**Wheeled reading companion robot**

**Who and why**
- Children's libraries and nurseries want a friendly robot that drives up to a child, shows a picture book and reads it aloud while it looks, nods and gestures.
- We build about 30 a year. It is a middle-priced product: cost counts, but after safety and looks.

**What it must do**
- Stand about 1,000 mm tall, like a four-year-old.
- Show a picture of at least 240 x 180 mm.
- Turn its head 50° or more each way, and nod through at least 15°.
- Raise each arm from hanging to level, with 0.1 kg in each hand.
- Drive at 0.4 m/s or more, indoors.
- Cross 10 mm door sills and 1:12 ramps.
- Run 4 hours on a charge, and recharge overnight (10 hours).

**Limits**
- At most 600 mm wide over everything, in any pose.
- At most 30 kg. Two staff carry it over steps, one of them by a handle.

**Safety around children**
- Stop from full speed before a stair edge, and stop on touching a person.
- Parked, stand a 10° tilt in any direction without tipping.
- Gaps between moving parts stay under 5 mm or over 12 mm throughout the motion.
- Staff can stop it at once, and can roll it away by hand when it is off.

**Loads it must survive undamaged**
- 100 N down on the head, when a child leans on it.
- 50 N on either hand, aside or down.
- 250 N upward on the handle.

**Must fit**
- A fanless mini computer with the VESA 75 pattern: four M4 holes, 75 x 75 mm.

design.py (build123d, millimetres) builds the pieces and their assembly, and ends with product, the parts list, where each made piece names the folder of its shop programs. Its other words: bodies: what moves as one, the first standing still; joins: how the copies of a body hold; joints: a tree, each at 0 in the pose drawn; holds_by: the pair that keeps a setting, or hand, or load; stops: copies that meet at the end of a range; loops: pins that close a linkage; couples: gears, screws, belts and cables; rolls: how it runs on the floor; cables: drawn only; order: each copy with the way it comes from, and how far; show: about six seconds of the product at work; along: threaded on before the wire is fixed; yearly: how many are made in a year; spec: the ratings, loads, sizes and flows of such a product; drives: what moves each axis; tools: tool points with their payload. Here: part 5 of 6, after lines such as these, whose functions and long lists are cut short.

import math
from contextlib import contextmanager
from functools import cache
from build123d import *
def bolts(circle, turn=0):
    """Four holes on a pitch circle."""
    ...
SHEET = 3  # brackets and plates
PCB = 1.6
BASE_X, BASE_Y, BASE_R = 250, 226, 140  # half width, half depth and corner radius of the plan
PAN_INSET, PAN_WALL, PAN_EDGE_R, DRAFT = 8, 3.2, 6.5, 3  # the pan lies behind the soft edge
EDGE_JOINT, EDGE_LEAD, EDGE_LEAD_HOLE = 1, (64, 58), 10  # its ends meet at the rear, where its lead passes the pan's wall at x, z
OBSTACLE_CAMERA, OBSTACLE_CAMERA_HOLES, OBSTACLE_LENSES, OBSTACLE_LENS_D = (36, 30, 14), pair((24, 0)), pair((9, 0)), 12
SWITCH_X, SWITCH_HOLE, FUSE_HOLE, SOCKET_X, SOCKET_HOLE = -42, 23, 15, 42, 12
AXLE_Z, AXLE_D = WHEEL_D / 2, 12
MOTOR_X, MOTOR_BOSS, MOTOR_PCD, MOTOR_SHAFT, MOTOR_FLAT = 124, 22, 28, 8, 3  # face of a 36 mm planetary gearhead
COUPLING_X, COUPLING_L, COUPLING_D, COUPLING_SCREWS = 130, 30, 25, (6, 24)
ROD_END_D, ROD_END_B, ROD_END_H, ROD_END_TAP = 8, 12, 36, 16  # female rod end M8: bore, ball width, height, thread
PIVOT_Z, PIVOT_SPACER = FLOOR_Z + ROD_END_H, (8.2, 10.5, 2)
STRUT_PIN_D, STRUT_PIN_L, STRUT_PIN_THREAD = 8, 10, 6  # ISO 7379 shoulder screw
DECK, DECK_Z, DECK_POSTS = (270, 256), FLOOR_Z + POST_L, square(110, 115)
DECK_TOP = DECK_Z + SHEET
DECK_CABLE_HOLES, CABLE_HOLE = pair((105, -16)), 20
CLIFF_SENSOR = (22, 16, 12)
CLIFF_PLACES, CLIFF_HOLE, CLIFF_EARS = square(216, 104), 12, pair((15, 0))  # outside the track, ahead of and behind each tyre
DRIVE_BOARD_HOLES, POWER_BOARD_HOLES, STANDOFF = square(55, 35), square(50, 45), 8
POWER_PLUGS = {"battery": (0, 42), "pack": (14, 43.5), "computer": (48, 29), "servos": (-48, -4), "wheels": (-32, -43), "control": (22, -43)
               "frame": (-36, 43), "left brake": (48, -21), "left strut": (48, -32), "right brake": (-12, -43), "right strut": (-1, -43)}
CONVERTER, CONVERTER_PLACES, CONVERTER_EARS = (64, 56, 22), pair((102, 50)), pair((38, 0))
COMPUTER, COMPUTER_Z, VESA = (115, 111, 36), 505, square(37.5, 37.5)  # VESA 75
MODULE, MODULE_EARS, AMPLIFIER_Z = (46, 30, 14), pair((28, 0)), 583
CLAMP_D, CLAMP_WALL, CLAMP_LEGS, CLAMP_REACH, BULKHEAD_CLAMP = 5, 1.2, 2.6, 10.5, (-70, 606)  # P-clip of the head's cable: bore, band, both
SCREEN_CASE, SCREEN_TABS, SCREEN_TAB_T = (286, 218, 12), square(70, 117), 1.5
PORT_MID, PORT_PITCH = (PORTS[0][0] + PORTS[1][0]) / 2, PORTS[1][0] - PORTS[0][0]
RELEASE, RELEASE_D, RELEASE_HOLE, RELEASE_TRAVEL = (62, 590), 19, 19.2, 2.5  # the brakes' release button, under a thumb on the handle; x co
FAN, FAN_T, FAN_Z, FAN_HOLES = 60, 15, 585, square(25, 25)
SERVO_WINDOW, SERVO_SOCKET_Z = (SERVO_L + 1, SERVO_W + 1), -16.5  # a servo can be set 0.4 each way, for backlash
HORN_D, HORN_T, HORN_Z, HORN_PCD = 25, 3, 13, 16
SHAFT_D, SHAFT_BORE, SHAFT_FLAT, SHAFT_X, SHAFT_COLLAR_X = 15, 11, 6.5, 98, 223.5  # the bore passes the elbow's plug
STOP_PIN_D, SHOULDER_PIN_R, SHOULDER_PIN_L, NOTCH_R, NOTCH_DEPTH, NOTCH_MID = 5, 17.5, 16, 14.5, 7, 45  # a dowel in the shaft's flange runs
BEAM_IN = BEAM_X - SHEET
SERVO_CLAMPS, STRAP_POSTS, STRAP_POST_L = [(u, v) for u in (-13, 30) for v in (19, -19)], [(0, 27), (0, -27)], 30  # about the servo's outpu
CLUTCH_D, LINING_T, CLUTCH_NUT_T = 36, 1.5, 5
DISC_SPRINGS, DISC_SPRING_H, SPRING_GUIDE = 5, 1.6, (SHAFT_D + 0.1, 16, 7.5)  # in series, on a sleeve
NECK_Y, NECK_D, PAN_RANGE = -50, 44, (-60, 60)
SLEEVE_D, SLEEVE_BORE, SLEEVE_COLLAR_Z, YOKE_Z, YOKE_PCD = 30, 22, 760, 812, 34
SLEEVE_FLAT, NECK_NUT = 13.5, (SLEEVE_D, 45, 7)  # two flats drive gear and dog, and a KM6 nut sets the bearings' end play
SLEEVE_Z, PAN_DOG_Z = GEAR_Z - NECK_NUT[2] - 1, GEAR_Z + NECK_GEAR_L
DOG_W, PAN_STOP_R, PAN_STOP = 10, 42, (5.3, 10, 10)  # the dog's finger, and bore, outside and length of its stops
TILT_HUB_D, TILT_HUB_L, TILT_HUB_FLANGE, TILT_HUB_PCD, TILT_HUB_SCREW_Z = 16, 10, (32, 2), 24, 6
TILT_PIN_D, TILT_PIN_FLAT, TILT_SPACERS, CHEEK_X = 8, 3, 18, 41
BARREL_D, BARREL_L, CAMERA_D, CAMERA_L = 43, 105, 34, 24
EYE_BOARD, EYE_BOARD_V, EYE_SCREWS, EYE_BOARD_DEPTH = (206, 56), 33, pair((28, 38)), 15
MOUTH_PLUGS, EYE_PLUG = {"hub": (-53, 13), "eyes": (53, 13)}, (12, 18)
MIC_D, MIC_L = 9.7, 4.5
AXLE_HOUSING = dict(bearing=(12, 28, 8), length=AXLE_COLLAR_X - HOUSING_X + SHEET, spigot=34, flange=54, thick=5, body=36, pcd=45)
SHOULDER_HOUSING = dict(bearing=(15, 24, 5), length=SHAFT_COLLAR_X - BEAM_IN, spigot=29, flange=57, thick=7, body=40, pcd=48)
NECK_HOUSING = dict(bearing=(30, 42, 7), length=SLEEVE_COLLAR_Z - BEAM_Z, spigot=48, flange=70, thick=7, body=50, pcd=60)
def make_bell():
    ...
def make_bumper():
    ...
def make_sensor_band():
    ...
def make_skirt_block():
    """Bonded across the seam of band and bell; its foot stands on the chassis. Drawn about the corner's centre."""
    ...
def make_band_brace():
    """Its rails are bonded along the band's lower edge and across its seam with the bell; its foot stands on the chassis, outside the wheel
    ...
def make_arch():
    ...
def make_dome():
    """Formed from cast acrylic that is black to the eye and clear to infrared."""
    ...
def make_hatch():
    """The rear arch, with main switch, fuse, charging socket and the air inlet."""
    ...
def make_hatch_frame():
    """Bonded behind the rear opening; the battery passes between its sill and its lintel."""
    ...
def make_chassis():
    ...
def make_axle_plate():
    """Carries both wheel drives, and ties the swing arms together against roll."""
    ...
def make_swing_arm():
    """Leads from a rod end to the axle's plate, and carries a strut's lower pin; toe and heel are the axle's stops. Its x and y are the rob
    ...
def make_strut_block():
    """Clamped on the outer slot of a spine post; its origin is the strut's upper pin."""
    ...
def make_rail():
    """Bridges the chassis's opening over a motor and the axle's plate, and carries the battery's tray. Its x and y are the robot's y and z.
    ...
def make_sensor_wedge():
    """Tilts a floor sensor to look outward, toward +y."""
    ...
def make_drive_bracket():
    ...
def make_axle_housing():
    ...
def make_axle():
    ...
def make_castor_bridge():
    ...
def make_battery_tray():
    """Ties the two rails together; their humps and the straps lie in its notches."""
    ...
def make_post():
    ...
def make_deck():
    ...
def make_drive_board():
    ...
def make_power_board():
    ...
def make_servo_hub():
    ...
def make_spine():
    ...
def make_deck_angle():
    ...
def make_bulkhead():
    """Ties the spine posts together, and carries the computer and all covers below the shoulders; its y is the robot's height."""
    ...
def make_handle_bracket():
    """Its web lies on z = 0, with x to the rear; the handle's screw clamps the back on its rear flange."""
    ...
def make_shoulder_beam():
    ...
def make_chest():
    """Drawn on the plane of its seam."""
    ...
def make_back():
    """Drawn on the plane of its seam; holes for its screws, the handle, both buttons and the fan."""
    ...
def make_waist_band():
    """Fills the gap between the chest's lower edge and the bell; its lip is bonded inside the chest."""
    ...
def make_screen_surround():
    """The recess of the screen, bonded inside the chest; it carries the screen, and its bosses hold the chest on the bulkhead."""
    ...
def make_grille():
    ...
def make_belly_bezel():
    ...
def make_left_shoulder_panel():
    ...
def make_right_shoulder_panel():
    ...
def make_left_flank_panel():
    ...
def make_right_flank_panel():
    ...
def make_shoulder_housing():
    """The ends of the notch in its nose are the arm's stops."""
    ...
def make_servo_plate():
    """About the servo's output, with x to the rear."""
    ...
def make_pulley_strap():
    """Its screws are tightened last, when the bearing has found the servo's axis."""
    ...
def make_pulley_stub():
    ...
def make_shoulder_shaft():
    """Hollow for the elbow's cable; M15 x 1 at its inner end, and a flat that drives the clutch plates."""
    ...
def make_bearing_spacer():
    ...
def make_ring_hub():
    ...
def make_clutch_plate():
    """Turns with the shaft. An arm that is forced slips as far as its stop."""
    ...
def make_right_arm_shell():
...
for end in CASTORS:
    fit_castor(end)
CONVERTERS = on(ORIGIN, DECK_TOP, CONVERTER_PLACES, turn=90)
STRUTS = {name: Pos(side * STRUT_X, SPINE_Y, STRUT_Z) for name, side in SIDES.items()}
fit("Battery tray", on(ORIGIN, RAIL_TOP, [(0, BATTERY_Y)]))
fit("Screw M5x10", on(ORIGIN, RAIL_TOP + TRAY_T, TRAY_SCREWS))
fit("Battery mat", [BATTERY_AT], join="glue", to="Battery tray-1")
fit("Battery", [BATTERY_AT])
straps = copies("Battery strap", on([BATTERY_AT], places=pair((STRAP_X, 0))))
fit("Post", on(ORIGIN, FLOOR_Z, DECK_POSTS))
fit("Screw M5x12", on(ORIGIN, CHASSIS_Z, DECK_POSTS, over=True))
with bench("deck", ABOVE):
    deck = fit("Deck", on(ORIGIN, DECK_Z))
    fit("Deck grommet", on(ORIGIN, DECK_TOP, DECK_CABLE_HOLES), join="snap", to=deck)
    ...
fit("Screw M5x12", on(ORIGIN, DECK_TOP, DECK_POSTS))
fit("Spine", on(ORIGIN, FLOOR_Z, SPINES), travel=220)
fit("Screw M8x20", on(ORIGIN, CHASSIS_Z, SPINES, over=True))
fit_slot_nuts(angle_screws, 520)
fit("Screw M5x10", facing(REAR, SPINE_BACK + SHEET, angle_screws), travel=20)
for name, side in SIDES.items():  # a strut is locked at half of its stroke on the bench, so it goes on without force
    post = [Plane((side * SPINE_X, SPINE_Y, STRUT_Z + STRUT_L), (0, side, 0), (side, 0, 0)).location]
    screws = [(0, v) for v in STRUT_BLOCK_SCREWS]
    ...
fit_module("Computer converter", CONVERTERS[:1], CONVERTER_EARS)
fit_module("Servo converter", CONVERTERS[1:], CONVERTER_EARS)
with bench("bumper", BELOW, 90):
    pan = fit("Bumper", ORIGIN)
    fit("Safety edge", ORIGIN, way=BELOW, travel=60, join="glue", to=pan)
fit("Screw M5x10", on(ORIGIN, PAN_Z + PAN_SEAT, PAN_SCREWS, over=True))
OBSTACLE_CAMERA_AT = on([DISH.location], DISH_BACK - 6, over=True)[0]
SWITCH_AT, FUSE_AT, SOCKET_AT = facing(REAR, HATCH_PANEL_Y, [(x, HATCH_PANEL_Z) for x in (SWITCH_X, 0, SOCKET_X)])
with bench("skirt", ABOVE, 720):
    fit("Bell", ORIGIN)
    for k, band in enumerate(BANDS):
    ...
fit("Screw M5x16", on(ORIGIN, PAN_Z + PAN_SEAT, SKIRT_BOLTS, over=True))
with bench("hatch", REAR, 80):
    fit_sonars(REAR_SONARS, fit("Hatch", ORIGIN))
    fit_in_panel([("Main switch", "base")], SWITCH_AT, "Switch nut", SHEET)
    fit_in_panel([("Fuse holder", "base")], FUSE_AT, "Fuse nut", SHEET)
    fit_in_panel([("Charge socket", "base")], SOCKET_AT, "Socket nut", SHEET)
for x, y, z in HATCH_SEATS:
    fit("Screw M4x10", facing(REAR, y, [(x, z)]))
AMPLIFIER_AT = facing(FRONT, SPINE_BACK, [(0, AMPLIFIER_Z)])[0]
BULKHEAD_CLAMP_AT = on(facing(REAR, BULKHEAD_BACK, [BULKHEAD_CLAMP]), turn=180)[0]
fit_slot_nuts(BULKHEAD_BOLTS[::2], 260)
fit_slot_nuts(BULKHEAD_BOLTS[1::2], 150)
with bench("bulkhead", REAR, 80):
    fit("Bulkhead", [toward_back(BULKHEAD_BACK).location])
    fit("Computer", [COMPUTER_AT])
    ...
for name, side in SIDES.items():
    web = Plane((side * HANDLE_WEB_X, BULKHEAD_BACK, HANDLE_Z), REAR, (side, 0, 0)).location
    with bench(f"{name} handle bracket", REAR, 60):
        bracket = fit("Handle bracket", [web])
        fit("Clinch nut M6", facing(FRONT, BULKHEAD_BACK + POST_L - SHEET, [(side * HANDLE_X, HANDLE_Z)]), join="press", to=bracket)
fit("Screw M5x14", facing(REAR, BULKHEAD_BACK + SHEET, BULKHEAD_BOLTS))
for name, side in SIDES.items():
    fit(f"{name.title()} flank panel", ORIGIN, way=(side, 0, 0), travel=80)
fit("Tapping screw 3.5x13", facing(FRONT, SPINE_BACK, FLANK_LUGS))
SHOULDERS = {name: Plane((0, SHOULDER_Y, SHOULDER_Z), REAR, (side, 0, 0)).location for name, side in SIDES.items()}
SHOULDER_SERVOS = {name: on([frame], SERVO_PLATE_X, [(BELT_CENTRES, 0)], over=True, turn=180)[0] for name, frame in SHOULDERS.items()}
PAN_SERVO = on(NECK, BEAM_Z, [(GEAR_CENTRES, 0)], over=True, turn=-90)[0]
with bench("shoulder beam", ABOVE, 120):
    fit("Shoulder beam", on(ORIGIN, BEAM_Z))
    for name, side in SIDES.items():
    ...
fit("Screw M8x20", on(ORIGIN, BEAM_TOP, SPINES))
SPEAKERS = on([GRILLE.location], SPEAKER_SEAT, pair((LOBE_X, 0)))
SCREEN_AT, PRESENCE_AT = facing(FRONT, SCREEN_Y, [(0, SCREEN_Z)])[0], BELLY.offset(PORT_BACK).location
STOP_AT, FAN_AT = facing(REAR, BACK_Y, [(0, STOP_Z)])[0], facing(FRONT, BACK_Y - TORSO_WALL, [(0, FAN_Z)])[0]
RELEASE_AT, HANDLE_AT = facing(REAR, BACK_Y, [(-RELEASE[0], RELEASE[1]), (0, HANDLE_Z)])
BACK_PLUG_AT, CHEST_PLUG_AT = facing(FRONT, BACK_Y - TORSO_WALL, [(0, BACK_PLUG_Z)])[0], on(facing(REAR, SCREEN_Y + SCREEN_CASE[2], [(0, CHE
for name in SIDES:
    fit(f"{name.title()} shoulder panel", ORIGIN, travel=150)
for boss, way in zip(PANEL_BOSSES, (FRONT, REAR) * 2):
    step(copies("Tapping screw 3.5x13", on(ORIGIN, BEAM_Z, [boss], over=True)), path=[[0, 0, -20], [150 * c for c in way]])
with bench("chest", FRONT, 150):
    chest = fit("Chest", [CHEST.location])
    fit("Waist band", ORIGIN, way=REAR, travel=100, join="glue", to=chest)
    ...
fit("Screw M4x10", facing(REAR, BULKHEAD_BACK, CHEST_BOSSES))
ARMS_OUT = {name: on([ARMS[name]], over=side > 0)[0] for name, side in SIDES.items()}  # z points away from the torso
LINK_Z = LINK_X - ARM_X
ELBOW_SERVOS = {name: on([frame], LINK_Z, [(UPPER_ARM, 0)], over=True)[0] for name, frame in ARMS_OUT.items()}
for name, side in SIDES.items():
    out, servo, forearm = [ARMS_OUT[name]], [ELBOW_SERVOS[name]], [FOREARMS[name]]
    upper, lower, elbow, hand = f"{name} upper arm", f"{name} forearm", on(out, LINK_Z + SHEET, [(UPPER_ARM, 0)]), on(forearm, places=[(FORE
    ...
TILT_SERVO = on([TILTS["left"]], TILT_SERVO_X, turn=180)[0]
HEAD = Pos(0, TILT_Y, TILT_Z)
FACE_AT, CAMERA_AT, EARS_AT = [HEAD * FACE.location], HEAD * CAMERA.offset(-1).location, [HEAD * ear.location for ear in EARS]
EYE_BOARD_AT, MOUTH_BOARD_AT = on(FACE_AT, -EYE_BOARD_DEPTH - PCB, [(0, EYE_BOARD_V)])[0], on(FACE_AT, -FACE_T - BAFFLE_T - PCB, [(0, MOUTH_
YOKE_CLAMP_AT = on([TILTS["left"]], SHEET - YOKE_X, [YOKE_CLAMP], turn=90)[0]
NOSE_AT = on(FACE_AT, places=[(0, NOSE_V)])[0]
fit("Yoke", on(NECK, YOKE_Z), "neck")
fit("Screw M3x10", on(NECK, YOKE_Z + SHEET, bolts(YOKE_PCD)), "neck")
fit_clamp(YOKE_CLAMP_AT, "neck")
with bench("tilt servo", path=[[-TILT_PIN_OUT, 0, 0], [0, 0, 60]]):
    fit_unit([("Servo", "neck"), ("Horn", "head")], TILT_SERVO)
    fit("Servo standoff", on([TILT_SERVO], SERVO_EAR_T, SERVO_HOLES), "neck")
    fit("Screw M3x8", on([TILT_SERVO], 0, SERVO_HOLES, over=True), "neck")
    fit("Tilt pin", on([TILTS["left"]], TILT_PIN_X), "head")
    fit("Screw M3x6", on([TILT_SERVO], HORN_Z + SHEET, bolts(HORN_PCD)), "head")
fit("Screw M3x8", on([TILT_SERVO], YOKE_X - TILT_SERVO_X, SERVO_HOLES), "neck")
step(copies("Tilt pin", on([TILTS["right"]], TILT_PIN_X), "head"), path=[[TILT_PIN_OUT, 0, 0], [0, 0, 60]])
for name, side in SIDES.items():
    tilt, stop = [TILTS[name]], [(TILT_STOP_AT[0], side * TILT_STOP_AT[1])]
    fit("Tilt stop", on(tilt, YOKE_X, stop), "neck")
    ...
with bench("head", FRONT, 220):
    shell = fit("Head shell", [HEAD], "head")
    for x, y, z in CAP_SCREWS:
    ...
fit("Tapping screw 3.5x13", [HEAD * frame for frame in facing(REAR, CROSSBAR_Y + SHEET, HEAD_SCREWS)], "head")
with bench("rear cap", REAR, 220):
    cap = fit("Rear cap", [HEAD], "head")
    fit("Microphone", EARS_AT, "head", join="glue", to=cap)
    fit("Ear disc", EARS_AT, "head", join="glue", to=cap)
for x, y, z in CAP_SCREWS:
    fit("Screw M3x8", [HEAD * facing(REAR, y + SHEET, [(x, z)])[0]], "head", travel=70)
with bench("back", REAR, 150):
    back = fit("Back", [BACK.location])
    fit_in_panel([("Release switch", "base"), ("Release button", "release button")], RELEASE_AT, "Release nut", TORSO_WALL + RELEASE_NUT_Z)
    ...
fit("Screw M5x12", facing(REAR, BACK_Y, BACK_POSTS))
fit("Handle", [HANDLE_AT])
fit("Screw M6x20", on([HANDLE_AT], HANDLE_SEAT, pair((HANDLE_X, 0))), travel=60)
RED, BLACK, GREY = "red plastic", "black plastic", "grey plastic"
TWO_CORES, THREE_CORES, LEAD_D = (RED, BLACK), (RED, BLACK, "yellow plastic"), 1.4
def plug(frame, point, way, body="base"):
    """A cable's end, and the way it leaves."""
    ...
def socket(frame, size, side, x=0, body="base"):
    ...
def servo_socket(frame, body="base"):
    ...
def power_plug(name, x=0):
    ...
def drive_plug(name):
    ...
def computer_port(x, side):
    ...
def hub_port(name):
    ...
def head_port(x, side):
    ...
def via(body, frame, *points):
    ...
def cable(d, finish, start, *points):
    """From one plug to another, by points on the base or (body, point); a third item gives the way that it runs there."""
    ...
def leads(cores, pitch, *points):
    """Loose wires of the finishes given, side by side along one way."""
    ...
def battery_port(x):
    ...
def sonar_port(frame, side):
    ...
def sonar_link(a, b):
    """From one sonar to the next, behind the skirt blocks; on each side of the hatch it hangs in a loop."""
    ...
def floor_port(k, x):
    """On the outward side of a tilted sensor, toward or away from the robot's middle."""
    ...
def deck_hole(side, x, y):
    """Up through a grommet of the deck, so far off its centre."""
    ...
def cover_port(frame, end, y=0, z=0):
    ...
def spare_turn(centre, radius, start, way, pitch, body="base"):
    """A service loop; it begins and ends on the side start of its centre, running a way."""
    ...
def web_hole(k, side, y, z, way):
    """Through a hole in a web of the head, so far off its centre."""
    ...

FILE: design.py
def clamped(frame, way, body="base"):
    return plug(frame, (CLAMP_REACH, 0, CLAMP_D / 2 + CLAMP_WALL), (0, way, 0), body)


SONARS = sorted(AT["Sonar"], key=lambda frame: math.degrees(math.atan2(frame.position.X, -frame.position.Y)) % 360)
SCREEN_PORTS = [plug(SCREEN_AT, (x, -SCREEN_DRIVER[1] / 2, -SCREEN_CASE[2] - SCREEN_DRIVER[2] / 2), FRONT) for x in (40, 10)]
MOTORS, LEFT, RIGHT = dict(zip(SIDES, AT["Wheel motor"])), (1, 0, 0), (-1, 0, 0)
UP_THE_NECK = [[("neck", (0, NECK_Y + y, z), ABOVE) for z in (SLEEVE_Z - 5, YOKE_Z + 5)] for y in (4, -3)]

CABLES = [
    # supply
    cable(3.5, RED, battery_port(4), (16, 138, 152), (46, 140, 116), (62, 160, 108), (44, 168, 128), (10, 158, 160), plug(FUSE_AT, (-4, 0, -FUSE_L), BELOW)),
    cable(3.5, RED, plug(FUSE_AT, (4, 0, -FUSE_L), BELOW), (-20, 160, 168), plug(SWITCH_AT, (-5, 0, -SWITCH_L), BELOW)),
    cable(3.5, RED, plug(SWITCH_AT, (5, 0, -SWITCH_L), BELOW), (-54, 166, 158), (-70, 152, 122), (-52, 138, 108), (-34, 138, 140), (-26, 150, 225), (-6, 144, 262), (3, 124, 258), power_plug("battery", 3.6)),
    cable(3, RED, plug(FUSE_AT, (4, -4, -FUSE_L), BELOW), (-7, 164, 150), (-12, 162, 118), (4, 154, 100), (22, 151, 118), (26, 150, 170), (24, 149, 225), (20, 136, 250), power_plug("pack")),
    cable(3.5, BLACK, battery_port(-4), (-8, 143, 185), (-8, 145, 228), (-6, 130, 249), power_plug("battery", -3.6)),
    cable(4, BLACK, plug(SOCKET_AT, (0, 0, -SOCKET_L), BELOW), (52, 176, 162), (80, 168, 138), (86, 146, 146), (62, 146, 215), (46, 142, 252), (41, 126, 252), power_plug("charger")),
    cable(4, RED, power_plug("computer"), (52, 90, 252), ("base", (54, 58, 238), BELOW), socket(CONVERTERS[0], CONVERTER, 1)),
    cable(5, RED, power_plug("servos"), ("base", (-54, 54, 254), (-0.3, -1, 0)), ("base", (-59, 35, 236), BELOW), socket(CONVERTERS[1], CONVERTER, -1, -15)),
    cable(5, RED, power_plug("wheels"), (-30, 14, 250), (-24, -28, 250), drive_plug("power")),
    cable(4.5, GREY, power_plug("control"), (22, 14, 246), (20, -30, 246), drive_plug("control")),
    cable(5, GREY, cover_port(BACK_PLUG_AT, 1, -3), (48, 90, 618), (64, 78, 575), *spare_turn((66, 44, 515), 30, REAR, BELOW, 12), (50, 50, 465), (36, 6, 410), (35, 5, 350), (44, 62, 278), power_plug("back")),
    cable(4, RED, socket(CONVERTERS[0], CONVERTER, -1, 15), (148, 62, 242), (100, 10, 310), (48, -30, 380), computer_port(42, -1)),
    cable(3.5, RED, socket(CONVERTERS[0], CONVERTER, -1), (148, 46, 242), (100, -10, 305), (55, -85, 375), (44, -104, 450), *spare_turn((64, -114, 500), 22, RIGHT, ABOVE, -10), SCREEN_PORTS[0]),
    cable(3.5, RED, socket(CONVERTERS[0], CONVERTER, -1, -15), (148, 30, 242), (100, -25, 300), (40, -80, 375), (14, -80, 480), socket(AMPLIFIER_AT, MODULE, -1, 10)),
    cable(7, RED, socket(CONVERTERS[1], CONVERTER, 1), ("base", (-160, 46, 248), ABOVE), (-104, 5, 312), (-45, -12, 390), (-28, -8, 520), ("base", (-18, -12, 558), ABOVE), hub_port("power")),
    cable(2.5, "green plastic", power_plug("frame"), (-60, 118, 246), (-96, 115, 228), plug(Pos(*DECK_POSTS[1], DECK_TOP), (3, 0, 1), (1, 0, 0.3))),
    # base
    *[cable(5, BLACK, plug(MOTORS[name], MOTOR_SOCKET, REAR, "axle"), (side * 24, 64, 80), ("base", (side * 92, 66, 88), (side, 0, 0)), (side * 120, 34, 116),
            *deck_hole(side, 0, -4.5), (side * 80, -52, 256), drive_plug(f"{name} motor")) for name, side in SIDES.items()],
    *[cable(3, RED, plug(MOTORS[name], BRAKE_LEAD, REAR, "axle"), (side * 34, 50, 84), ("base", (side * 92, 50, 96), (side, 0, 0)), (side * 109, 28, 118),
            *deck_hole(side, -4.5, 0), (side * 88, -4, 238), (POWER_PLUGS[f"{name} brake"][0] + side * 14, 22, 262), power_plug(f"{name} brake")) for name, side in SIDES.items()],
    *[cable(2.5, RED, plug(STRUTS[name], STRUT_LEAD, ABOVE, f"{name} strut rod"), (side * 134, -44, 135), (side * 122, -18, 155), *deck_hole(side, 4.5, 0), (side * 104, -4, 258),
            (POWER_PLUGS[f"{name} strut"][0] + side * 16, 18, 274), power_plug(f"{name} strut")) for name, side in SIDES.items()],
    cable(3, GREY, ("base", (EDGE_LEAD[0], BASE_Y - PAN_INSET - 0.5, EDGE_LEAD[1]), FRONT), (68, 185, 60), (82, 146, 76), (88, 122, 124), (91, 90, 140), (98, 20, 160), *deck_hole(1, -2, 4.5), (90, -24, 240), (70, -98, 242),
          drive_plug("edge")),
    *[cable(3, GREY, floor_port(k, 4), *[(math.copysign(u, x), math.copysign(v, y), z) for u, v, z in ((126, 200, 76), (152, 168, 70), (182, 118, 52))], socket(FLANK_SENSORS[k], CLIFF_SENSOR, 1))
      for k, (x, y) in enumerate(CLIFF_PLACES)],
    *[cable(3, GREY, floor_port(k, -4), (side * 106, 198, 78), (side * 104, 172, 98), (side * 95, 126, 134), (side * 106, 50, 152), *deck_hole(side, 2, 4.5), (side * 84, -42, 268), (side * 16, -98, 258), drive_plug(f"floor {k + 1}"))
      for k, side in ((0, 1), (1, -1))],
    *[cable(3, GREY, floor_port(k, -4), (side * 106, -198, 78), (side * 98, -174, 104), (side * 60, -148, 215), (side * 30, -134, 252), drive_plug(f"floor {k + 1}")) for k, side in ((2, -1), (3, 1))],
    cable(3, GREY, sonar_port(SONARS[0], -1), (45, -196, 112), (20, -185, 160), (-20, -146, 205), (-38, -131, 240), drive_plug("sonars")),
    *[sonar_link(a, b) for a, b in zip(SONARS, SONARS[1:])],
    cable(3.5, GREY, drive_plug("computer"), (36, -100, 280), (26, -55, 380), computer_port(24, -1)),
    cable(4, BLACK, socket(OBSTACLE_CAMERA_AT, OBSTACLE_CAMERA, -1), (0, -150, 262), (6, -70, 345), computer_port(8, -1)),
    # torso
    cable(5, BLACK, SCREEN_PORTS[1], *spare_turn((-14, -120, 505), 24, LEFT, BELOW, 12), (8, -104, 440), (4, -76, 404), computer_port(-8, -1)),
    cable(3.5, BLACK, plug(PRESENCE_AT, (PORT_MID, 0, -PCB - 6), BELOW), (-4, -128, 462), *spare_turn((-42, -112, 440), 28, ABOVE, RIGHT, -12), (-74, -96, 440), (-50, -84, 398), (-28, -56, 408), computer_port(-24, -1)),
    cable(3.5, GREY, socket(AMPLIFIER_AT, MODULE, -1, -10), (-34, -84, 450), (-40, -68, 412), computer_port(-42, -1)),
    *[lead for speaker, side in zip(SPEAKERS, (1, -1)) for lead in leads(
        TWO_CORES, (0, 1.5, 1), plug(speaker, (0, 0, -SPEAKER_L), BELOW), (side * 84, -124, 704), (side * 22, -130, 708), cover_port(CHEST_PLUG_AT, 1, side * 3))],

    cable(3.5, GREY, cover_port(CHEST_PLUG_AT, -1), *spare_turn((-30, -112, 632), 30, LEFT, BELOW, 16), socket(AMPLIFIER_AT, MODULE, 1)),
    cable(4.5, GREY, plug(STOP_AT, (5, 2 - STOP_BLOCK[1] / 2, 8 - STOP_DEPTH), FRONT), ("base", (-23, 63, 635), RIGHT), ("base", (-39, 78, 635), REAR), ("base", (-23, 94, 635), LEFT), cover_port(BACK_PLUG_AT, -1, 3)),
    *[cable(LEAD_D, RED, plug(RELEASE_AT, (x, y, -RELEASE_DEPTH - RELEASE_TAB_L), BELOW), (-RELEASE[0] - x, 56, RELEASE[1] + 14), (-54 - x, 76, 622), (-34, 92 + x / 2, 629), cover_port(BACK_PLUG_AT, -1, -2, -x / 2))
      for x, y in RELEASE_TABS],
    *leads(TWO_CORES, (0, 2, 0), plug(FAN_AT, (-FAN / 2, 0, FAN_T / 2), RIGHT), (-40, 93, 598), (-36, 94, 620), cover_port(BACK_PLUG_AT, -1, -5.5)),
    cable(3, BLACK, cover_port(BACK_PLUG_AT, 1, 3), (42, 82, 634), *spare_turn((46, 22, 594), 30, ABOVE, FRONT, -8), (42, -30, 606), computer_port(42, 1)),
    cable(3, BLACK, computer_port(-4, 1), (-4, -40, 578), ("base", (-3, -14, 586), REAR), ("base", (10, 0, 586), LEFT), ("base", (22, -14, 584), FRONT), hub_port("computer")),
    cable(3, BLACK, servo_socket(PAN_SERVO), (50, 12, 735), ("base", (50, 26, 712), BELOW), (30, -4, 665), (9, -26, 632), hub_port("pan")),
    *[cable(4.5, BLACK, servo_socket(SHOULDER_SERVOS[name]), ("base", (side * 160, 62, 669), REAR), ("base", (side * 144, 78, 667), (-side, 0, 0)), (side * 122, 64, 656), (side * 92, 30, 640), (side * 42, -14, 628),
            hub_port(f"{name} shoulder")) for name, side in SIDES.items()],
    *[lead for name, side in SIDES.items() for lead in leads(
        THREE_CORES, (0, 1.1, 1.1), plug(SHOULDERS[name], (READER_END + 4, 0, BEAM_IN - READER_H), BELOW), (side * 126, -61, 655), (side * 100, -50, 632), (side * 58, -30, 612), hub_port(f"{name} encoder"))],
    # arms, through the shoulder shafts
    *[cable(3, BLACK, hub_port(f"{name} elbow"), (side * 24, -32, 634), (side * 66, -33, 660), plug(SHOULDERS[name], (0, 0, SHAFT_X - 6), ABOVE),
            plug(ARMS_OUT[name], (0, 0, LINK_Z + SHEET + 1), ABOVE, f"{name} upper arm"), plug(ARMS_OUT[name], (12, 0, 38.5), (1, 0, 0), f"{name} upper arm"),
            *via(f"{name} upper arm", ARMS_OUT[name], (80, 8, 39)), plug(ARMS_OUT[name], (130, 0, LINK_Z - SERVO_SOCKET_Z), (1, 0, 0), f"{name} upper arm"),
            servo_socket(ELBOW_SERVOS[name], f"{name} upper arm")) for name, side in SIDES.items()],
    # head, through the neck sleeve
    cable(3, BLACK, hub_port("tilt"), (-6, -32, 638), *UP_THE_NECK[0], ("neck", (2, -26, 846)), ("neck", (-2, -24, 866)), servo_socket(TILT_SERVO, "neck")),
    cable(CLAMP_D, BLACK, computer_port(-42, 1), clamped(BULKHEAD_CLAMP_AT, -1), (-34, -54, 655), *UP_THE_NECK[1], ("neck", (-14, -58, 840)), clamped(YOKE_CLAMP_AT, -1, "neck"),
          *via("head", HEAD, (-56, 84, -20), (-94, 44, -34), (-104, -4, -34)), head_port(-8, -1)),
    cable(3.5, BLACK, head_port(-10, 1), *via("head", HEAD, (-100, -18, 46)), web_hole(0, -1, 4, -2, 1), *via("head", HEAD, (-22, 6, 80)), plug(CAMERA_AT, (0, -7, -CAMERA_L), BELOW, "head")),
    cable(3, GREY, head_port(0, 1), *via("head", HEAD, (-110, -28, 54)), web_hole(0, -1, -4, 2, 1), web_hole(0, 1, 0, 0, 1), *via("head", HEAD, (100, 10, 54)),
          *spare_turn(spot(HEAD, 108, 56, 16), 34, ABOVE, REAR, -10, "head"), *via("head", HEAD, (118, 100, 20), (120, 60, -26), (126, 10, -10)), plug(EARS_AT[0], (0, 0, -MIC_L), BELOW, "head")),
    cable(3, GREY, head_port(10, 1), *via("head", HEAD, (-122, -14, 44)),
          *spare_turn(spot(HEAD, -114, 56, 16), 34, ABOVE, REAR, 8, "head"), *via("head", HEAD, (-122, 100, 20), (-124, 60, -26), (-128, 10, -10)), plug(EARS_AT[1], (0, 0, -MIC_L), BELOW, "head")),
    cable(3, GREY, head_port(2, -1), *via("head", HEAD, (-108, -32, -44)), web_hole(1, -1, -3, -4, 1), *via("head", HEAD, (-40, -48, -36), (-8, -47, -12)),
          plug(NOSE_AT, (0, 0, -EYE_BOARD_DEPTH - 3), ABOVE, "head"), plug(NOSE_AT, (0, 0, -MIC_L), BELOW, "head")),
    *leads((*THREE_CORES, GREY), (0.7, 1.2, 1.2), head_port(12, -1), *via("head", HEAD, (-118, -22, -46)), web_hole(1, -1, 3, 2, 1), *via("head", HEAD, (-56, -32, -36)),
           plug(MOUTH_BOARD_AT, (*MOUTH_PLUGS["hub"], -5), BELOW, "head")),
    *leads(THREE_CORES, (2, 0, 0), plug(MOUTH_BOARD_AT, (*MOUTH_PLUGS["eyes"], -5), BELOW, "head"), *via("head", HEAD, (46, -50, -12), (36, -48, 30)), plug(EYE_BOARD_AT, (*EYE_PLUG, -5), BELOW, "head")),
]


# ======== Parts list

COARSE = {3: 0.5, 4: 0.7, 5: 0.8, 6: 1, 8: 1.25}
YELLOW, GREEN = "#d6ce08 paint", "#7fd68a paint"
GEAR_MOTOR = "planetary gear motor 36 mm, 24 V 30 W, 60 rpm, 3 N m, encoder, spring brake 24 V 3.6 W, 6 N m at the output"
DRIVE_WHEEL = "drive wheel 150 x 35, aluminium with rubber tyre, bore 12, keyway 4"
CASTOR = "swivel castor, top plate 60 x 60, 50 x 20 rubber, 40 kg"
ROD_END, SPACER_SLEEVE = "rod end ISO 12240-4 K, bore 8, female M8, PTFE-lined, 10 kN", "spacer sleeve 8.2 x 10.5 x 2, steel"
STRUT = "lockable gas spring 8/19, stroke 20, length 170, 100 N, rigid both ways to 1200 N, with release magnet 24 V 2.5 W"
SERVO, STRONG_SERVO = (f"bus servo 41 x 20.5 x 28.5, 7.4 V, {peak} N m, 12 bit encoder, disc horn, socket for {amps} A" for peak, amps in ((2.5, 3), (4.7, 5)))
THIN_BEARING, FLANGED_BEARING = "thin section bearing 30 x 42 x 7, radial", "flanged ball bearing F688, 8 x 16 x 5"
HORN_BALLS = "thin section bearing 6705, 25 x 32 x 4, radial"
TOUCH_SCREEN = "open-frame touch screen 13.3 inch 4:3, HDMI and USB, 12 V 8 W"
EMERGENCY_STOP = "emergency stop button 22 mm, 40 mm head, twist release, 2 NC"
PUSH_BUTTON = "panel push button 19 mm, momentary, flush, 5 A"


def made(folder, material, finish):
    return {"folder": folder, "material": material, "finish": finish}


def bought(name, finish, grams, **words):
    return {"bought": name, "finish": finish, "grams": grams, **words}


def thread(d, start, end, pitch=None, male=False):
    return {"male": male, "d": d, "pitch": pitch or COARSE[d], "from": xyz(start), "to": xyz(end)}


def tapped(d, places, z0, z1):
    return [thread(d, (x, y, z0), (x, y, z1)) for x, y in places]


def spacer(d, length, stud):
    return {"bought": f"male-female hexagon standoff M{d} x {length} + {stud}, brass", "finish": "brass", "material": "brass",
            "threads": [thread(d, (0, 0, length), (0, 0, length - 6)), thread(d, (0, 0, 0), (0, 0, -stud), male=True)]}


def thin_nut(d, pitch):
    return bought(f"thin panel nut M{d}x{pitch}, 3 thick", "black plastic", 1, threads=[thread(d, (0, 0, 0), (0, 0, -3), pitch)])


HORN_THREADS = tapped(3, bolts(HORN_PCD), HORN_Z, HORN_Z - HORN_T)
PIECES = {
    "Chassis": made("chassis", "aluminium 5052-H32", "aluminium"),
    "Rail": made("rail", "aluminium 5052-H32", "aluminium"),
    "Swing arm": made("swing_arm", "aluminium 5052-H32", "aluminium"),
    "Axle plate": made("axle_plate", "aluminium 5052-H32", "aluminium"),
    "Drive bracket": made("drive_bracket", "mild steel S235", "zinc steel"),
    "Axle housing": made("axle_housing", "aluminium 6061-T6", "aluminium"),
    "Axle": made("axle", "steel C45", "blackened steel"),
    "Castor bridge": made("castor_bridge", "aluminium 5052-H32", "aluminium"),
    "Strut block": made("strut_block", "aluminium 5052-H32", "aluminium"),
    "Sensor wedge": made("sensor_wedge", "PA12", "white plastic"),
    "Battery tray": made("battery_tray", "aluminium 5052-H32", "aluminium"),
    "Post": made("post", "aluminium 6061-T6", "aluminium"),
    "Deck": made("deck", "aluminium 5052-H32", "aluminium"),
    "Drive board": made("drive_board", "FR4", "green plastic"),
    "Power board": made("power_board", "FR4", "green plastic"),
    "Deck angle": made("deck_angle", "aluminium 5052-H32", "aluminium"),
    "Spine": made("spine", "aluminium 6063-T6", "aluminium"),
    "Bumper": made("bumper", "ABS", "dark grey plastic"),
    "Bell": made("bell", "ABS", "white plastic"),
    "Sensor band": made("sensor_band", "ABS", "white plastic"),
    "Skirt block": made("skirt_block", "PA12", "white plastic"),
    "Arch": made("arch", "PA12", YELLOW),
    "Dome": made("dome", "acrylic", "black plastic"),
    "Hatch frame": made("hatch_frame", "PA12", "white plastic"),
    "Hatch": made("hatch", "PA12", "white paint"),
    "Bulkhead": made("bulkhead", "aluminium 5052-H32", "aluminium"),
    "Servo hub": made("servo_hub", "FR4", "green plastic"),
    "Shoulder beam": made("shoulder_beam", "aluminium 5052-H32", "aluminium"),
    "Shoulder housing": made("shoulder_housing", "aluminium 6061-T6", "aluminium"),
    "Bearing spacer": made("bearing_spacer", "aluminium 6061-T6", "aluminium"),
    "Shoulder shaft": made("shoulder_shaft", "aluminium 7075-T6", "aluminium"),
    "Clutch plate": made("clutch_plate", "stainless steel 304", "stainless steel"),
    "Servo plate": made("servo_plate", "aluminium 5052-H32", "aluminium"),
    "Pulley strap": made("pulley_strap", "aluminium 5052-H32", "aluminium"),
    "Pulley stub": made("pulley_stub", "aluminium 6061-T6", "aluminium"),
    "Neck housing": made("neck_housing", "aluminium 6061-T6", "aluminium"),
    "Neck spacer": made("neck_spacer", "aluminium 6061-T6", "aluminium"),
    "Neck sleeve": made("neck_sleeve", "aluminium 6061-T6", "black paint"),
    "Dog spacer": made("dog_spacer", "aluminium 6061-T6", "aluminium"),
    "Pan dog": made("pan_dog", "stainless steel 304", "stainless steel"),
    "Neck gear": made("neck_gear", "acetal (POM)", "white plastic"),
    "Pan pinion": made("pan_pinion", "acetal (POM)", "white plastic"),
    "Left flank panel": made("left_flank_panel", "PA12", YELLOW),
    "Right flank panel": made("right_flank_panel", "PA12", YELLOW),
    "Left shoulder panel": made("left_shoulder_panel", "PA12", YELLOW),
    "Right shoulder panel": made("right_shoulder_panel", "PA12", YELLOW),
    "Chest": made("chest", "ABS", "white plastic"),
    "Waist band": made("waist_band", "PA12", YELLOW),
    "Grille": made("grille", "PA12", "grey paint"),
    "Belly bezel": made("belly_bezel", "PA12", "white paint"),
    "Screen surround": made("screen_surround", "PA12", "white paint"),
    "Back": made("back", "ABS", "white plastic"),
    "Arm link": made("arm_link", "aluminium 7075-T6", "aluminium"),
    "Elbow bridge": made("elbow_bridge", "aluminium 6061-T6", "aluminium"),
    "Left elbow guard": made("left_elbow_guard", "PA12", "light grey paint"),
    "Right elbow guard": made("right_elbow_guard", "PA12", "light grey paint"),
    "Left forearm": made("left_forearm", "PA12", "light grey paint"),
    "Right forearm": made("right_forearm", "PA12", "light grey paint"),
    "Left hand": made("left_hand", "PA12", GREEN),
    "Right hand": made("right_hand", "PA12", GREEN),
    "Left arm shell": made("left_arm_shell", "PA12", "white paint"),
    "Right arm shell": made("right_arm_shell", "PA12", "white paint"),
    "Left arm cover": made("left_arm_cover", "PA12", "white paint"),
    "Right arm cover": made("right_arm_cover", "PA12", "white paint"),
    "Shoulder ring": made("shoulder_ring", "PA12", GREEN),
    "Elbow ring": made("elbow_ring", "PA12", GREEN),
    "Shoulder cap": made("shoulder_cap", "PA12", "light grey paint"),
    "Yoke": made("yoke", "aluminium 5052-H32", "aluminium"),
    "Tilt pin": made("tilt_pin", "stainless steel 303", "stainless steel"),
    "Head bracket": made("head_bracket", "aluminium 5052-H32", "aluminium"),
    "Head shell": made("head_shell", "PA12", "light grey paint"),
    "Face window": made("face_window", "acrylic", "black plastic"),
    "Eye mask": made("eye_mask", "PA12", "light grey paint"),
    "Eye plate": made("eye_plate", "ABS", "light grey plastic"),
    "Eye board": made("eye_board", "FR4", "black plastic"),
    "Mouth baffle": made("mouth_baffle", "PA12", "black plastic"),
    "Mouth board": made("mouth_board", "FR4", "green plastic"),
    "Rear cap": made("rear_cap", "PA12", "dark grey paint"),
    "Ear disc": made("ear_disc", "acrylic", "black plastic"),
    "Band brace": made("band_brace", "PA12", "white plastic"),
    "Ring hub": made("ring_hub", "aluminium 6061-T6", "aluminium"),
    "Handle bracket": made("handle_bracket", "aluminium 5052-H32", "aluminium"),
    "Wheel motor": bought(GEAR_MOTOR, "steel", 490, threads=tapped(3, bolts(MOTOR_PCD), 0, -7)),
    "Motor shaft": bought(GEAR_MOTOR, "steel", 11),
    "Coupling": bought("jaw coupling 25 x 30, bores 8 and 12, 10 N m", "aluminium", 32, threads=[thread(4, (0, COUPLING_D / 2, z), (0, d / 2, z)) for z, d in zip(COUPLING_SCREWS, (MOTOR_SHAFT, AXLE_D))]),
    "Axle bearing outer ring": {"bought": "BEARING 6001"},
    "Axle bearing inner ring": {"bought": "BEARING 6001"},
    "Circlip": bought("shaft circlip DIN 471 12 x 1", "blackened steel", 0.5, material="spring steel", flexible=True),
    "Key": bought("parallel key DIN6885 A 4 x 4 x 12", "steel", 1.4),
    "Wheel hub": bought(DRIVE_WHEEL, "aluminium", 250),
    "Tyre": bought(DRIVE_WHEEL, "black rubber", 200, material="rubber"),
    "End washer": bought("large or penny washer M4, 16 x 1.2, zinc steel", "zinc steel", 1.8),
    "Rod end": bought(ROD_END, "zinc steel", 33, threads=tapped(ROD_END_D, [(0, 0)], -ROD_END_H, ROD_END_TAP - ROD_END_H)),
    "Rod end ball": bought(ROD_END, "chrome", 10, material="bearing steel"),
    "Pivot spacer": bought(SPACER_SLEEVE, "zinc steel", 0.5),
    "Buffer": bought("self-adhesive polyurethane buffer 18 x 12 x 4, 90 Shore A", "black rubber", 1, material="rubber"),
    "Strut tube": bought(STRUT, "black paint", 75),
    "Strut rod": bought(STRUT, "zinc steel", 115),
    "Strut pin": bought("shoulder screw 8 x 10, M6, ISO 7379, 12.9", "blackened steel", 11, material="alloy steel 12.9", threads=[thread(STRUT_PIN_THREAD, (0, 0, -2.6), (0, 0, -11), male=True)]),
    "Safety edge": bought("foam safety edge 50 x 12, self-adhesive, made to length, with lead and 8.2 kohm end resistor", "dark grey rubber", 220, material="foam"),
    "Castor plate": bought(CASTOR, "zinc steel", 86),
    "Castor fork": bought(CASTOR, "zinc steel", 93),
    "Castor wheel": bought(CASTOR, "dark grey rubber", 33),
    "Floor sensor": bought("infrared time-of-flight range sensor 5 V 20 mA, 100 readings a second, RS-485 in and out", "black plastic", 6),
    "Battery": bought("LiFePO4 battery 25.6 V 12 Ah, 20 A, with common-port protection board and thermistor", "black plastic", 3100),
    "Battery strap": bought("hook-and-loop cinch strap 25 x 650", "black fabric", 13, material="fabric"),
    "Battery mat": bought("self-adhesive non-slip rubber mat 160 x 140 x 2", "black rubber", 50, material="rubber"),
    "Board standoff": spacer(3, STANDOFF, 6),
    "Computer converter": bought("DC-DC converter 18 to 32 V in, 12 V 6 A out", "aluminium", 110),
    "Servo converter": bought("DC-DC converter 18 to 32 V in, 7.4 V 20 A out", "aluminium", 130),
    "Slot nut": bought("drop-in nut 22 x 13.5 x 6.4 with sprung ball, for slot 8, M5, steel", "zinc steel", 14, threads=tapped(5, [(0, 0)], 1.2, -6.4)),
    "Cable clamp": bought("nylon P-clip 5 mm, 10 wide, M4, black", "black plastic", 0.6, material="nylon"),
    "Sonar holder": bought("rubber holder for a 16 mm ultrasonic sensor, hole 24", "black rubber", 3, material="rubber"),
    "Sonar": bought("ultrasonic range sensor 16 mm with a 26 mm rim, 40 kHz, 5 V 15 mA, RS-485 in and out", "black plastic", 9),
    "Obstacle camera": bought("infrared depth camera, USB 5 V 1 W", "black plastic", 22),
    "Main switch": bought("round rocker switch, hole 23, on-off, 30 V DC 20 A", "black plastic", 12, threads=[thread(SWITCH_HOLE, (0, 0, 0), (0, 0, -10), 1, True)]),
    "Switch nut": thin_nut(SWITCH_HOLE, 1),
    "Fuse holder": bought("panel fuse holder with fuse 6.3 x 32, 20 A", "black plastic", 12, threads=[thread(FUSE_HOLE, (0, 0, 0), (0, 0, -10), 1, True)]),
    "Fuse nut": thin_nut(FUSE_HOLE, 1),
    "Charge socket": bought("DC barrel socket, panel 5.5 x 2.5, M12, 30 V 5 A", "black plastic", 7, threads=[thread(SOCKET_HOLE, (0, 0, 0), (0, 0, -10), 1, True)]),
    "Socket nut": thin_nut(SOCKET_HOLE, 1),
    "Computer": bought("fanless mini computer 12 V 20 W, VESA 75, with wireless", "dark grey paint", 520, threads=tapped(4, VESA, 0, 7)),
    "Amplifier": bought("stereo amplifier 12 V, 2 x 5 W", "black plastic", 20),
    "Shoulder bearing outer ring": {"bought": "BEARING 6802"},
    "Shoulder bearing inner ring": {"bought": "BEARING 6802"},
    "Pan stop": bought("round spacer M5 x 10, plain, outside 10, steel", "zinc steel", 4.4),
    "Strap post": spacer(4, STRAP_POST_L, 6),
    "Shoulder stop pin": bought("hardened dowel pin 5 m6 x 16, steel, ISO 8734", "steel", 2.4),
    "Encoder reader": bought("off-axis magnetic encoder head, 12 bit, servo bus, 7.4 V 20 mA", "black plastic", 4),
    "Encoder ring": bought("magnetic encoder ring 32 x 18 x 8.5", "dark grey plastic", 12),
    "Shoulder servo": bought(STRONG_SERVO, "black plastic", 64),
    "Shoulder horn": bought(STRONG_SERVO, "aluminium", 5, threads=HORN_THREADS),
    "Servo": bought(SERVO, "black plastic", 60),
    "Horn": bought(SERVO, "aluminium", 5, threads=HORN_THREADS),
    "Servo pulley": bought("timing pulley HTD 5M, 24 teeth, 9 mm belt, for a servo horn, bored 24 H7", "aluminium", 23),
    "Shoulder pulley": bought("timing pulley HTD 5M, 24 teeth, 9 mm belt, plain bore 15", "aluminium", 30),
    "Belt": bought("timing belt round-tooth 5 mm, 9 wide, endless, 225 long, 45 teeth", "black rubber", 8, material="rubber", flexible=True),
    "Clutch lining": bought("friction washer 15 x 34 x 1.5", "brown plastic", 2),
    "Disc spring": bought("disc spring DIN 2093 C 31.5 x 16.3 x 0.8", "blackened steel", 3.6, material="spring steel"),
    "Spring guide": bought("thin-wall sleeve 15 x 16 x 7.5, stainless", "stainless steel", 1.3),
    "Clutch nut": bought("self-locking shaft nut KM2, M15 x 1", "zinc steel", 10, threads=[thread(SHAFT_D, (0, 0, 0), (0, 0, CLUTCH_NUT_T), 1)]),
    "Neck nut": bought("self-locking shaft nut KM6, M30 x 1.5", "zinc steel", 43, threads=[thread(SLEEVE_D, (0, 0, 0), (0, 0, NECK_NUT[2]), 1.5)]),
    "Neck bearing outer ring": bought(THIN_BEARING, "steel", 17),
    "Neck bearing inner ring": bought(THIN_BEARING, "steel", 9),
    "Deck grommet": bought("rubber grommet for a 20 mm hole, 20 x 15, 3 mm panel", "black rubber", 2, material="rubber"),
    "Shaft liner": bought("slit silicone cable bush with flange, 6 x 11.5, 12 long", "grey rubber", 1.3, material="silicone"),
    "Speaker": bought("loudspeaker 40 mm, 4 ohm, 5 W", "black plastic", 28),
    "Presence sensor": bought("twin-lens infrared presence sensor, USB 5 V 0.5 W", "black plastic", 35),
    "Screen": bought(TOUCH_SCREEN, "dark grey paint", 720),
    "Screen glass": bought(TOUCH_SCREEN, "#35c4c0 plastic", 130),
    "Stop switch": bought(EMERGENCY_STOP, "yellow plastic", 14, threads=[thread(22, (0, 0, 0), (0, 0, -STOP_NECK), 1.5, True)]),
    "Stop button": bought(EMERGENCY_STOP, "red plastic", 16),
    "Stop nut": bought(EMERGENCY_STOP, "black plastic", 2, threads=[thread(22, (0, 0, STOP_NUT_Z), (0, 0, STOP_NUT_Z - 6), 1.5)]),
    "Stop contacts": bought(EMERGENCY_STOP, "grey plastic", 26),
    "Release switch": bought(PUSH_BUTTON, "stainless steel", 21.6, material="stainless steel 304", threads=[thread(RELEASE_D, (0, 0, 0), (0, 0, -16), 1, True)]),
    "Release button": bought(PUSH_BUTTON, "stainless steel", 3.6, material="stainless steel 304"),
    "Release nut": bought(PUSH_BUTTON, "nickel", 4.2, material="nickel brass", threads=[thread(RELEASE_D, (0, 0, RELEASE_NUT_Z), (0, 0, RELEASE_NUT_Z - 3), 1)]),
    "Handle": bought("bridge handle, 150 between holes for M6, glass-filled nylon, 1000 N", "dark grey plastic", 60, material="PA6-GF30"),
    "Cover plug": bought("latching wire-to-wire plug and socket, 8 ways of 5 A, in a self-adhesive cradle", "black plastic", 5),
    "Fan": bought("axial fan 60 x 60 x 15, 12 V 1.5 W, 28 m3/h", "black plastic", 32),
    "Idler outer ring": {"bought": "BEARING 624"},
    "Idler inner ring": {"bought": "BEARING 624"},
    "Idler shim": bought("shim ring 4 x 8 x 1, steel, DIN 988", "steel", 0.3),
    "Horn bearing outer ring": bought(HORN_BALLS, "steel", 4.5),
    "Horn bearing inner ring": bought(HORN_BALLS, "steel", 2.5),
    "Elbow stop pin": bought("hardened dowel pin 5 m6 x 45, steel, ISO 8734", "steel", 6.9),
    "Servo standoff": bought(f"round threaded spacer M3 x {TILT_SPACERS}, outside 4.5, steel", "zinc steel", 1.3, threads=tapped(3, [(0, 0)], 0, TILT_SPACERS)),
    "Tilt bearing outer ring": bought(FLANGED_BEARING, "steel", 3),
    "Tilt bearing inner ring": bought(FLANGED_BEARING, "steel", 1.5),
    "Tilt spacer": bought(SPACER_SLEEVE, "zinc steel", 0.5),
    "Tilt hub": bought("flange hub, bore 8 H7, 32 x 10, M4 set screw, steel", "zinc steel", 20, threads=[thread(4, (TILT_HUB_D / 2, 0, TILT_HUB_SCREW_Z), (TILT_PIN_D / 2, 0, TILT_HUB_SCREW_Z))]),
    "Tilt stop": bought("round spacer M4 x 8, plain, outside 8, steel", "zinc steel", 2.2),
    "Tilt washer": bought("large or penny washer ISO7093 M3, 9 x 0.8, zinc steel", "zinc steel", 0.4),
    "Head hub": bought("USB hub with three microphone inputs and a serial port, 5 V 0.5 W", "black plastic", 20),
    "Camera": bought("barrel camera 34 mm, USB 5 V 1 W", "black plastic", 25),
    "Microphone": bought("electret microphone 9.7 with screened lead and plug, -44 dB", "black fabric", 1),
    "Mouth light": {"bought": "LED 5", "finish": "#19e03c plastic"},
    "Lock nut M4": {"bought": "ISO10511 M4"},
    "Lock nut M5": {"bought": "ISO7040 M5"},
    "Lock nut M6": {"bought": "ISO7040 M6"},
    "Clinch nut M6": {"bought": "CLINCH M6"},
    "Insert M3": {"bought": "INSERT M3x5"},
    "Insert M4": {"bought": "INSERT M4x6"},
    "Insert M5": {"bought": "INSERT M5x8"},
    **{f"Screw {size}": {"bought": f"ISO7380 {size}"} for size in "M3x5 M3x6 M3x8 M3x10 M3x12 M4x6 M4x8 M4x10 M4x12 M4x16 M4x25 M5x8 M5x10 M5x12 M5x14 M5x16 M5x20 M6x14 M6x20 M8x20 M8x25".split()},
    **{f"Set screw {size}": {"bought": f"ISO4026 {size}"} for size in "M4x5 M4x8 M4x10".split()},
    **{f"Tapping screw {size}": {"bought": f"TAPPING {size}"} for size in "2.2x6.5 2.9x9.5 2.9x13 3.5x13 3.5x16".split()},
}


def hinge(name, carrier, body, at, axis, limits=None, pose=0):
    return {"name": name, "type": "hinge", "on": carrier, "moves": body, "at": xyz(at), "axis": xyz(axis), **({"range": [limit - pose for limit in limits]} if limits else {})}


def drive_of(joint, parts, rated, peak, speed, brake=False):
    return {"joint": joint, "by": parts, "rated": rated, "peak": peak, "speed": speed, "brake": brake}


def stops(joint, limits, *between, pose=0):
    return [{"joint": joint, "at": limit - pose, "between": between} for limit in limits]


FORWARD_SWING = (-1, 0, 0)
NUMBERED = list(enumerate(SIDES, 1))

if __name__ == "__main__":
    assembly = Compound(children=[
        *[at * make_chassis() for at in AT["Chassis"]],  # Chassis
        *[at * make_rail() for at in AT["Rail"]],  # Rail
        *[at * make_swing_arm() for at in AT["Swing arm"]],  # Swing arm
        *[at * make_axle_plate() for at in AT["Axle plate"]],  # Axle plate
        *[at * make_drive_bracket() for at in AT["Drive bracket"]],  # Drive bracket
        *[at * make_axle_housing() for at in AT["Axle housing"]],  # Axle housing
        *[at * make_axle() for at in AT["Axle"]],  # Axle
        *[at * make_castor_bridge() for at in AT["Castor bridge"]],  # Castor bridge
        *[at * make_strut_block() for at in AT["Strut block"]],  # Strut block
        *[at * make_sensor_wedge() for at in AT["Sensor wedge"]],  # Sensor wedge
        *[at * make_battery_tray() for at in AT["Battery tray"]],  # Battery tray
        *[at * make_post() for at in AT["Post"]],  # Post
        *[at * make_deck() for at in AT["Deck"]],  # Deck
        *[at * make_drive_board() for at in AT["Drive board"]],  # Drive board
        *[at * make_power_board() for at in AT["Power board"]],  # Power board
        *[at * make_deck_angle() for at in AT["Deck angle"]],  # Deck angle
        *[at * make_spine() for at in AT["Spine"]],  # Spine
        *[at * make_bumper() for at in AT["Bumper"]],  # Bumper
        *[at * make_bell() for at in AT["Bell"]],  # Bell
        *[at * make_sensor_band() for at in AT["Sensor band"]],  # Sensor band
        *[at * make_skirt_block() for at in AT["Skirt block"]],  # Skirt block
        *[at * make_arch() for at in AT["Arch"]],  # Arch
        *[at * make_dome() for at in AT["Dome"]],  # Dome
        *[at * make_hatch_frame() for at in AT["Hatch frame"]],  # Hatch frame
        *[at * make_hatch() for at in AT["Hatch"]],  # Hatch
        *[at * make_bulkhead() for at in AT["Bulkhead"]],  # Bulkhead
        *[at * make_servo_hub() for at in AT["Servo hub"]],  # Servo hub
        *[at * make_shoulder_beam() for at in AT["Shoulder beam"]],  # Shoulder beam
        *[at * make_shoulder_housing() for at in AT["Shoulder housing"]],  # Shoulder housing
        *[at * make_bearing_spacer() for at in AT["Bearing spacer"]],  # Bearing spacer
        *[at * make_shoulder_shaft() for at in AT["Shoulder shaft"]],  # Shoulder shaft
        *[at * make_clutch_plate() for at in AT["Clutch plate"]],  # Clutch plate
        *[at * make_servo_plate() for at in AT["Servo plate"]],  # Servo plate
        *[at * make_pulley_strap() for at in AT["Pulley strap"]],  # Pulley strap
        *[at * make_pulley_stub() for at in AT["Pulley stub"]],  # Pulley stub
        *[at * make_neck_housing() for at in AT["Neck housing"]],  # Neck housing
        *[at * make_neck_spacer() for at in AT["Neck spacer"]],  # Neck spacer
        *[at * make_neck_sleeve() for at in AT["Neck sleeve"]],  # Neck sleeve
        *[at * make_dog_spacer() for at in AT["Dog spacer"]],  # Dog spacer
        *[at * make_pan_dog() for at in AT["Pan dog"]],  # Pan dog
        *[at * make_neck_gear() for at in AT["Neck gear"]],  # Neck gear
        *[at * make_pan_pinion() for at in AT["Pan pinion"]],  # Pan pinion
        *[at * make_left_flank_panel() for at in AT["Left flank panel"]],  # Left flank panel
        *[at * make_right_flank_panel() for at in AT["Right flank panel"]],  # Right flank panel
        *[at * make_left_shoulder_panel() for at in AT["Left shoulder panel"]],  # Left shoulder panel
        *[at * make_right_shoulder_panel() for at in AT["Right shoulder panel"]],  # Right shoulder panel
        *[at * make_chest() for at in AT["Chest"]],  # Chest

        *[at * make_waist_band() for at in AT["Waist band"]],  # Waist band
        *[at * make_grille() for at in AT["Grille"]],  # Grille
        *[at * make_belly_bezel() for at in AT["Belly bezel"]],  # Belly bezel
        *[at * make_screen_surround() for at in AT["Screen surround"]],  # Screen surround
        *[at * make_back() for at in AT["Back"]],  # Back
        *[at * make_arm_link() for at in AT["Arm link"]],  # Arm link
        *[at * make_elbow_bridge() for at in AT["Elbow bridge"]],  # Elbow bridge
        *[at * make_left_elbow_guard() for at in AT["Left elbow guard"]],  # Left elbow guard
        *[at * make_right_elbow_guard() for at in AT["Right elbow guard"]],  # Right elbow guard
        *[at * make_left_forearm() for at in AT["Left forearm"]],  # Left forearm
        *[at * make_right_forearm() for at in AT["Right forearm"]],  # Right forearm
        *[at * make_left_hand() for at in AT["Left hand"]],  # Left hand
        *[at * make_right_hand() for at in AT["Right hand"]],  # Right hand
        *[at * make_left_arm_shell() for at in AT["Left arm shell"]],  # Left arm shell
        *[at * make_right_arm_shell() for at in AT["Right arm shell"]],  # Right arm shell
        *[at * make_left_arm_cover() for at in AT["Left arm cover"]],  # Left arm cover
        *[at * make_right_arm_cover() for at in AT["Right arm cover"]],  # Right arm cover
        *[at * make_shoulder_ring() for at in AT["Shoulder ring"]],  # Shoulder ring
        *[at * make_elbow_ring() for at in AT["Elbow ring"]],  # Elbow ring
        *[at * make_shoulder_cap() for at in AT["Shoulder cap"]],  # Shoulder cap
        *[at * make_yoke() for at in AT["Yoke"]],  # Yoke
        *[at * make_tilt_pin() for at in AT["Tilt pin"]],  # Tilt pin
        *[at * make_head_bracket() for at in AT["Head bracket"]],  # Head bracket
        *[at * make_head_shell() for at in AT["Head shell"]],  # Head shell
        *[at * make_face_window() for at in AT["Face window"]],  # Face window
        *[at * make_eye_mask() for at in AT["Eye mask"]],  # Eye mask
        *[at * make_eye_plate() for at in AT["Eye plate"]],  # Eye plate
        *[at * make_eye_board() for at in AT["Eye board"]],  # Eye board
        *[at * make_mouth_baffle() for at in AT["Mouth baffle"]],  # Mouth baffle
        *[at * make_mouth_board() for at in AT["Mouth board"]],  # Mouth board
        *[at * make_rear_cap() for at in AT["Rear cap"]],  # Rear cap
        *[at * make_ear_disc() for at in AT["Ear disc"]],  # Ear disc
        *[at * make_band_brace() for at in AT["Band brace"]],  # Band brace
        *[at * make_ring_hub() for at in AT["Ring hub"]],  # Ring hub
        *[at * make_handle_bracket() for at in AT["Handle bracket"]],  # Handle bracket
        *[at * make_wheel_motor() for at in AT["Wheel motor"]],  # Wheel motor
        *[at * make_motor_shaft() for at in AT["Motor shaft"]],  # Motor shaft
        *[at * make_coupling() for at in AT["Coupling"]],  # Coupling
        *[at * outer_ring(*AXLE_HOUSING["bearing"]) for at in AT["Axle bearing outer ring"]],  # Axle bearing outer ring
        *[at * inner_ring(*AXLE_HOUSING["bearing"]) for at in AT["Axle bearing inner ring"]],  # Axle bearing inner ring
        *[at * make_circlip() for at in AT["Circlip"]],  # Circlip
        *[at * make_key() for at in AT["Key"]],  # Key
        *[at * make_wheel_hub() for at in AT["Wheel hub"]],  # Wheel hub
        *[at * make_tyre() for at in AT["Tyre"]],  # Tyre
        *[at * ring(4.3, 16, END_WASHER_T) for at in AT["End washer"]],  # End washer
        *[at * make_rod_end() for at in AT["Rod end"]],  # Rod end
        *[at * make_rod_end_ball() for at in AT["Rod end ball"]],  # Rod end ball
        *[at * ring(*PIVOT_SPACER) for at in AT["Pivot spacer"]],  # Pivot spacer
        *[at * make_buffer() for at in AT["Buffer"]],  # Buffer
        *[at * make_strut_tube() for at in AT["Strut tube"]],  # Strut tube
        *[at * make_strut_rod() for at in AT["Strut rod"]],  # Strut rod
        *[at * make_strut_pin() for at in AT["Strut pin"]],  # Strut pin
        *[at * make_safety_edge() for at in AT["Safety edge"]],  # Safety edge
        *[at * make_castor_plate() for at in AT["Castor plate"]],  # Castor plate
        *[at * make_castor_fork() for at in AT["Castor fork"]],  # Castor fork
        *[at * make_castor_wheel() for at in AT["Castor wheel"]],  # Castor wheel
        *[at * module(CLIFF_SENSOR, CLIFF_EARS[0][0], 10) for at in AT["Floor sensor"]],  # Floor sensor
        *[at * make_battery() for at in AT["Battery"]],  # Battery
        *[at * make_battery_strap() for at in AT["Battery strap"]],  # Battery strap
        *[at * make_battery_mat() for at in AT["Battery mat"]],  # Battery mat
        *[at * standoff(3, STANDOFF, 6) for at in AT["Board standoff"]],  # Board standoff
        *[at * module(CONVERTER, CONVERTER_EARS[0][0]) for at in AT["Computer converter"]],  # Computer converter
        *[at * module(CONVERTER, CONVERTER_EARS[0][0]) for at in AT["Servo converter"]],  # Servo converter
        *[at * make_slot_nut() for at in AT["Slot nut"]],  # Slot nut
        *[at * make_cable_clamp() for at in AT["Cable clamp"]],  # Cable clamp
        *[at * make_sonar_holder() for at in AT["Sonar holder"]],  # Sonar holder
        *[at * make_sonar() for at in AT["Sonar"]],  # Sonar
        *[at * make_obstacle_camera() for at in AT["Obstacle camera"]],  # Obstacle camera
        *[at * make_main_switch() for at in AT["Main switch"]],  # Main switch
        *[at * panel_nut(SWITCH_HOLE) for at in AT["Switch nut"]],  # Switch nut
        *[at * make_fuse_holder() for at in AT["Fuse holder"]],  # Fuse holder
        *[at * panel_nut(FUSE_HOLE) for at in AT["Fuse nut"]],  # Fuse nut
        *[at * make_charge_socket() for at in AT["Charge socket"]],  # Charge socket
        *[at * panel_nut(SOCKET_HOLE) for at in AT["Socket nut"]],  # Socket nut
        *[at * make_computer() for at in AT["Computer"]],  # Computer
        *[at * module(MODULE, MODULE_EARS[0][0]) for at in AT["Amplifier"]],  # Amplifier
        *[at * outer_ring(*SHOULDER_HOUSING["bearing"]) for at in AT["Shoulder bearing outer ring"]],  # Shoulder bearing outer ring
        *[at * inner_ring(*SHOULDER_HOUSING["bearing"]) for at in AT["Shoulder bearing inner ring"]],  # Shoulder bearing inner ring
        *[at * ring(*PAN_STOP) for at in AT["Pan stop"]],  # Pan stop
        *[at * standoff(4, STRAP_POST_L, 6) for at in AT["Strap post"]],  # Strap post
        *[at * dowel(STOP_PIN_D, SHOULDER_PIN_L) for at in AT["Shoulder stop pin"]],  # Shoulder stop pin
        *[at * make_encoder_reader() for at in AT["Encoder reader"]],  # Encoder reader
        *[at * make_encoder_ring() for at in AT["Encoder ring"]],  # Encoder ring
        *[at * make_servo() for at in AT["Shoulder servo"]],  # Shoulder servo
        *[at * make_horn() for at in AT["Shoulder horn"]],  # Shoulder horn
        *[at * make_servo() for at in AT["Servo"]],  # Servo
        *[at * make_horn() for at in AT["Horn"]],  # Horn
        *[at * make_horn_pulley() for at in AT["Servo pulley"]],  # Servo pulley
        *[at * pulley(SHAFT_D + 0.1) for at in AT["Shoulder pulley"]],  # Shoulder pulley
        *[at * make_belt() for at in AT["Belt"]],  # Belt
        *[at * ring(SHAFT_D + 0.3, CLUTCH_D - 2, LINING_T) for at in AT["Clutch lining"]],  # Clutch lining
        *[at * make_disc_spring() for at in AT["Disc spring"]],  # Disc spring
        *[at * ring(*SPRING_GUIDE) for at in AT["Spring guide"]],  # Spring guide
        *[at * shaft_nut(SHAFT_D, 25, CLUTCH_NUT_T) for at in AT["Clutch nut"]],  # Clutch nut
        *[at * shaft_nut(*NECK_NUT) for at in AT["Neck nut"]],  # Neck nut
        *[at * outer_ring(*NECK_HOUSING["bearing"]) for at in AT["Neck bearing outer ring"]],  # Neck bearing outer ring
        *[at * inner_ring(*NECK_HOUSING["bearing"]) for at in AT["Neck bearing inner ring"]],  # Neck bearing inner ring
        *[at * grommet(CABLE_HOLE) for at in AT["Deck grommet"]],  # Deck grommet
        *[at * make_shaft_liner() for at in AT["Shaft liner"]],  # Shaft liner
        *[at * make_speaker() for at in AT["Speaker"]],  # Speaker
        *[at * make_presence_sensor() for at in AT["Presence sensor"]],  # Presence sensor
        *[at * make_screen() for at in AT["Screen"]],  # Screen
        *[at * make_screen_glass() for at in AT["Screen glass"]],  # Screen glass
        *[at * make_stop_body() for at in AT["Stop switch"]],  # Stop switch
        *[at * make_stop_head() for at in AT["Stop button"]],  # Stop button
        *[at * make_stop_nut() for at in AT["Stop nut"]],  # Stop nut
        *[at * make_stop_contacts() for at in AT["Stop contacts"]],  # Stop contacts
        *[at * make_release_switch() for at in AT["Release switch"]],  # Release switch
        *[at * make_release_button() for at in AT["Release button"]],  # Release button
        *[at * make_release_nut() for at in AT["Release nut"]],  # Release nut
        *[at * make_handle() for at in AT["Handle"]],  # Handle
        *[at * make_cover_plug() for at in AT["Cover plug"]],  # Cover plug
        *[at * make_fan() for at in AT["Fan"]],  # Fan
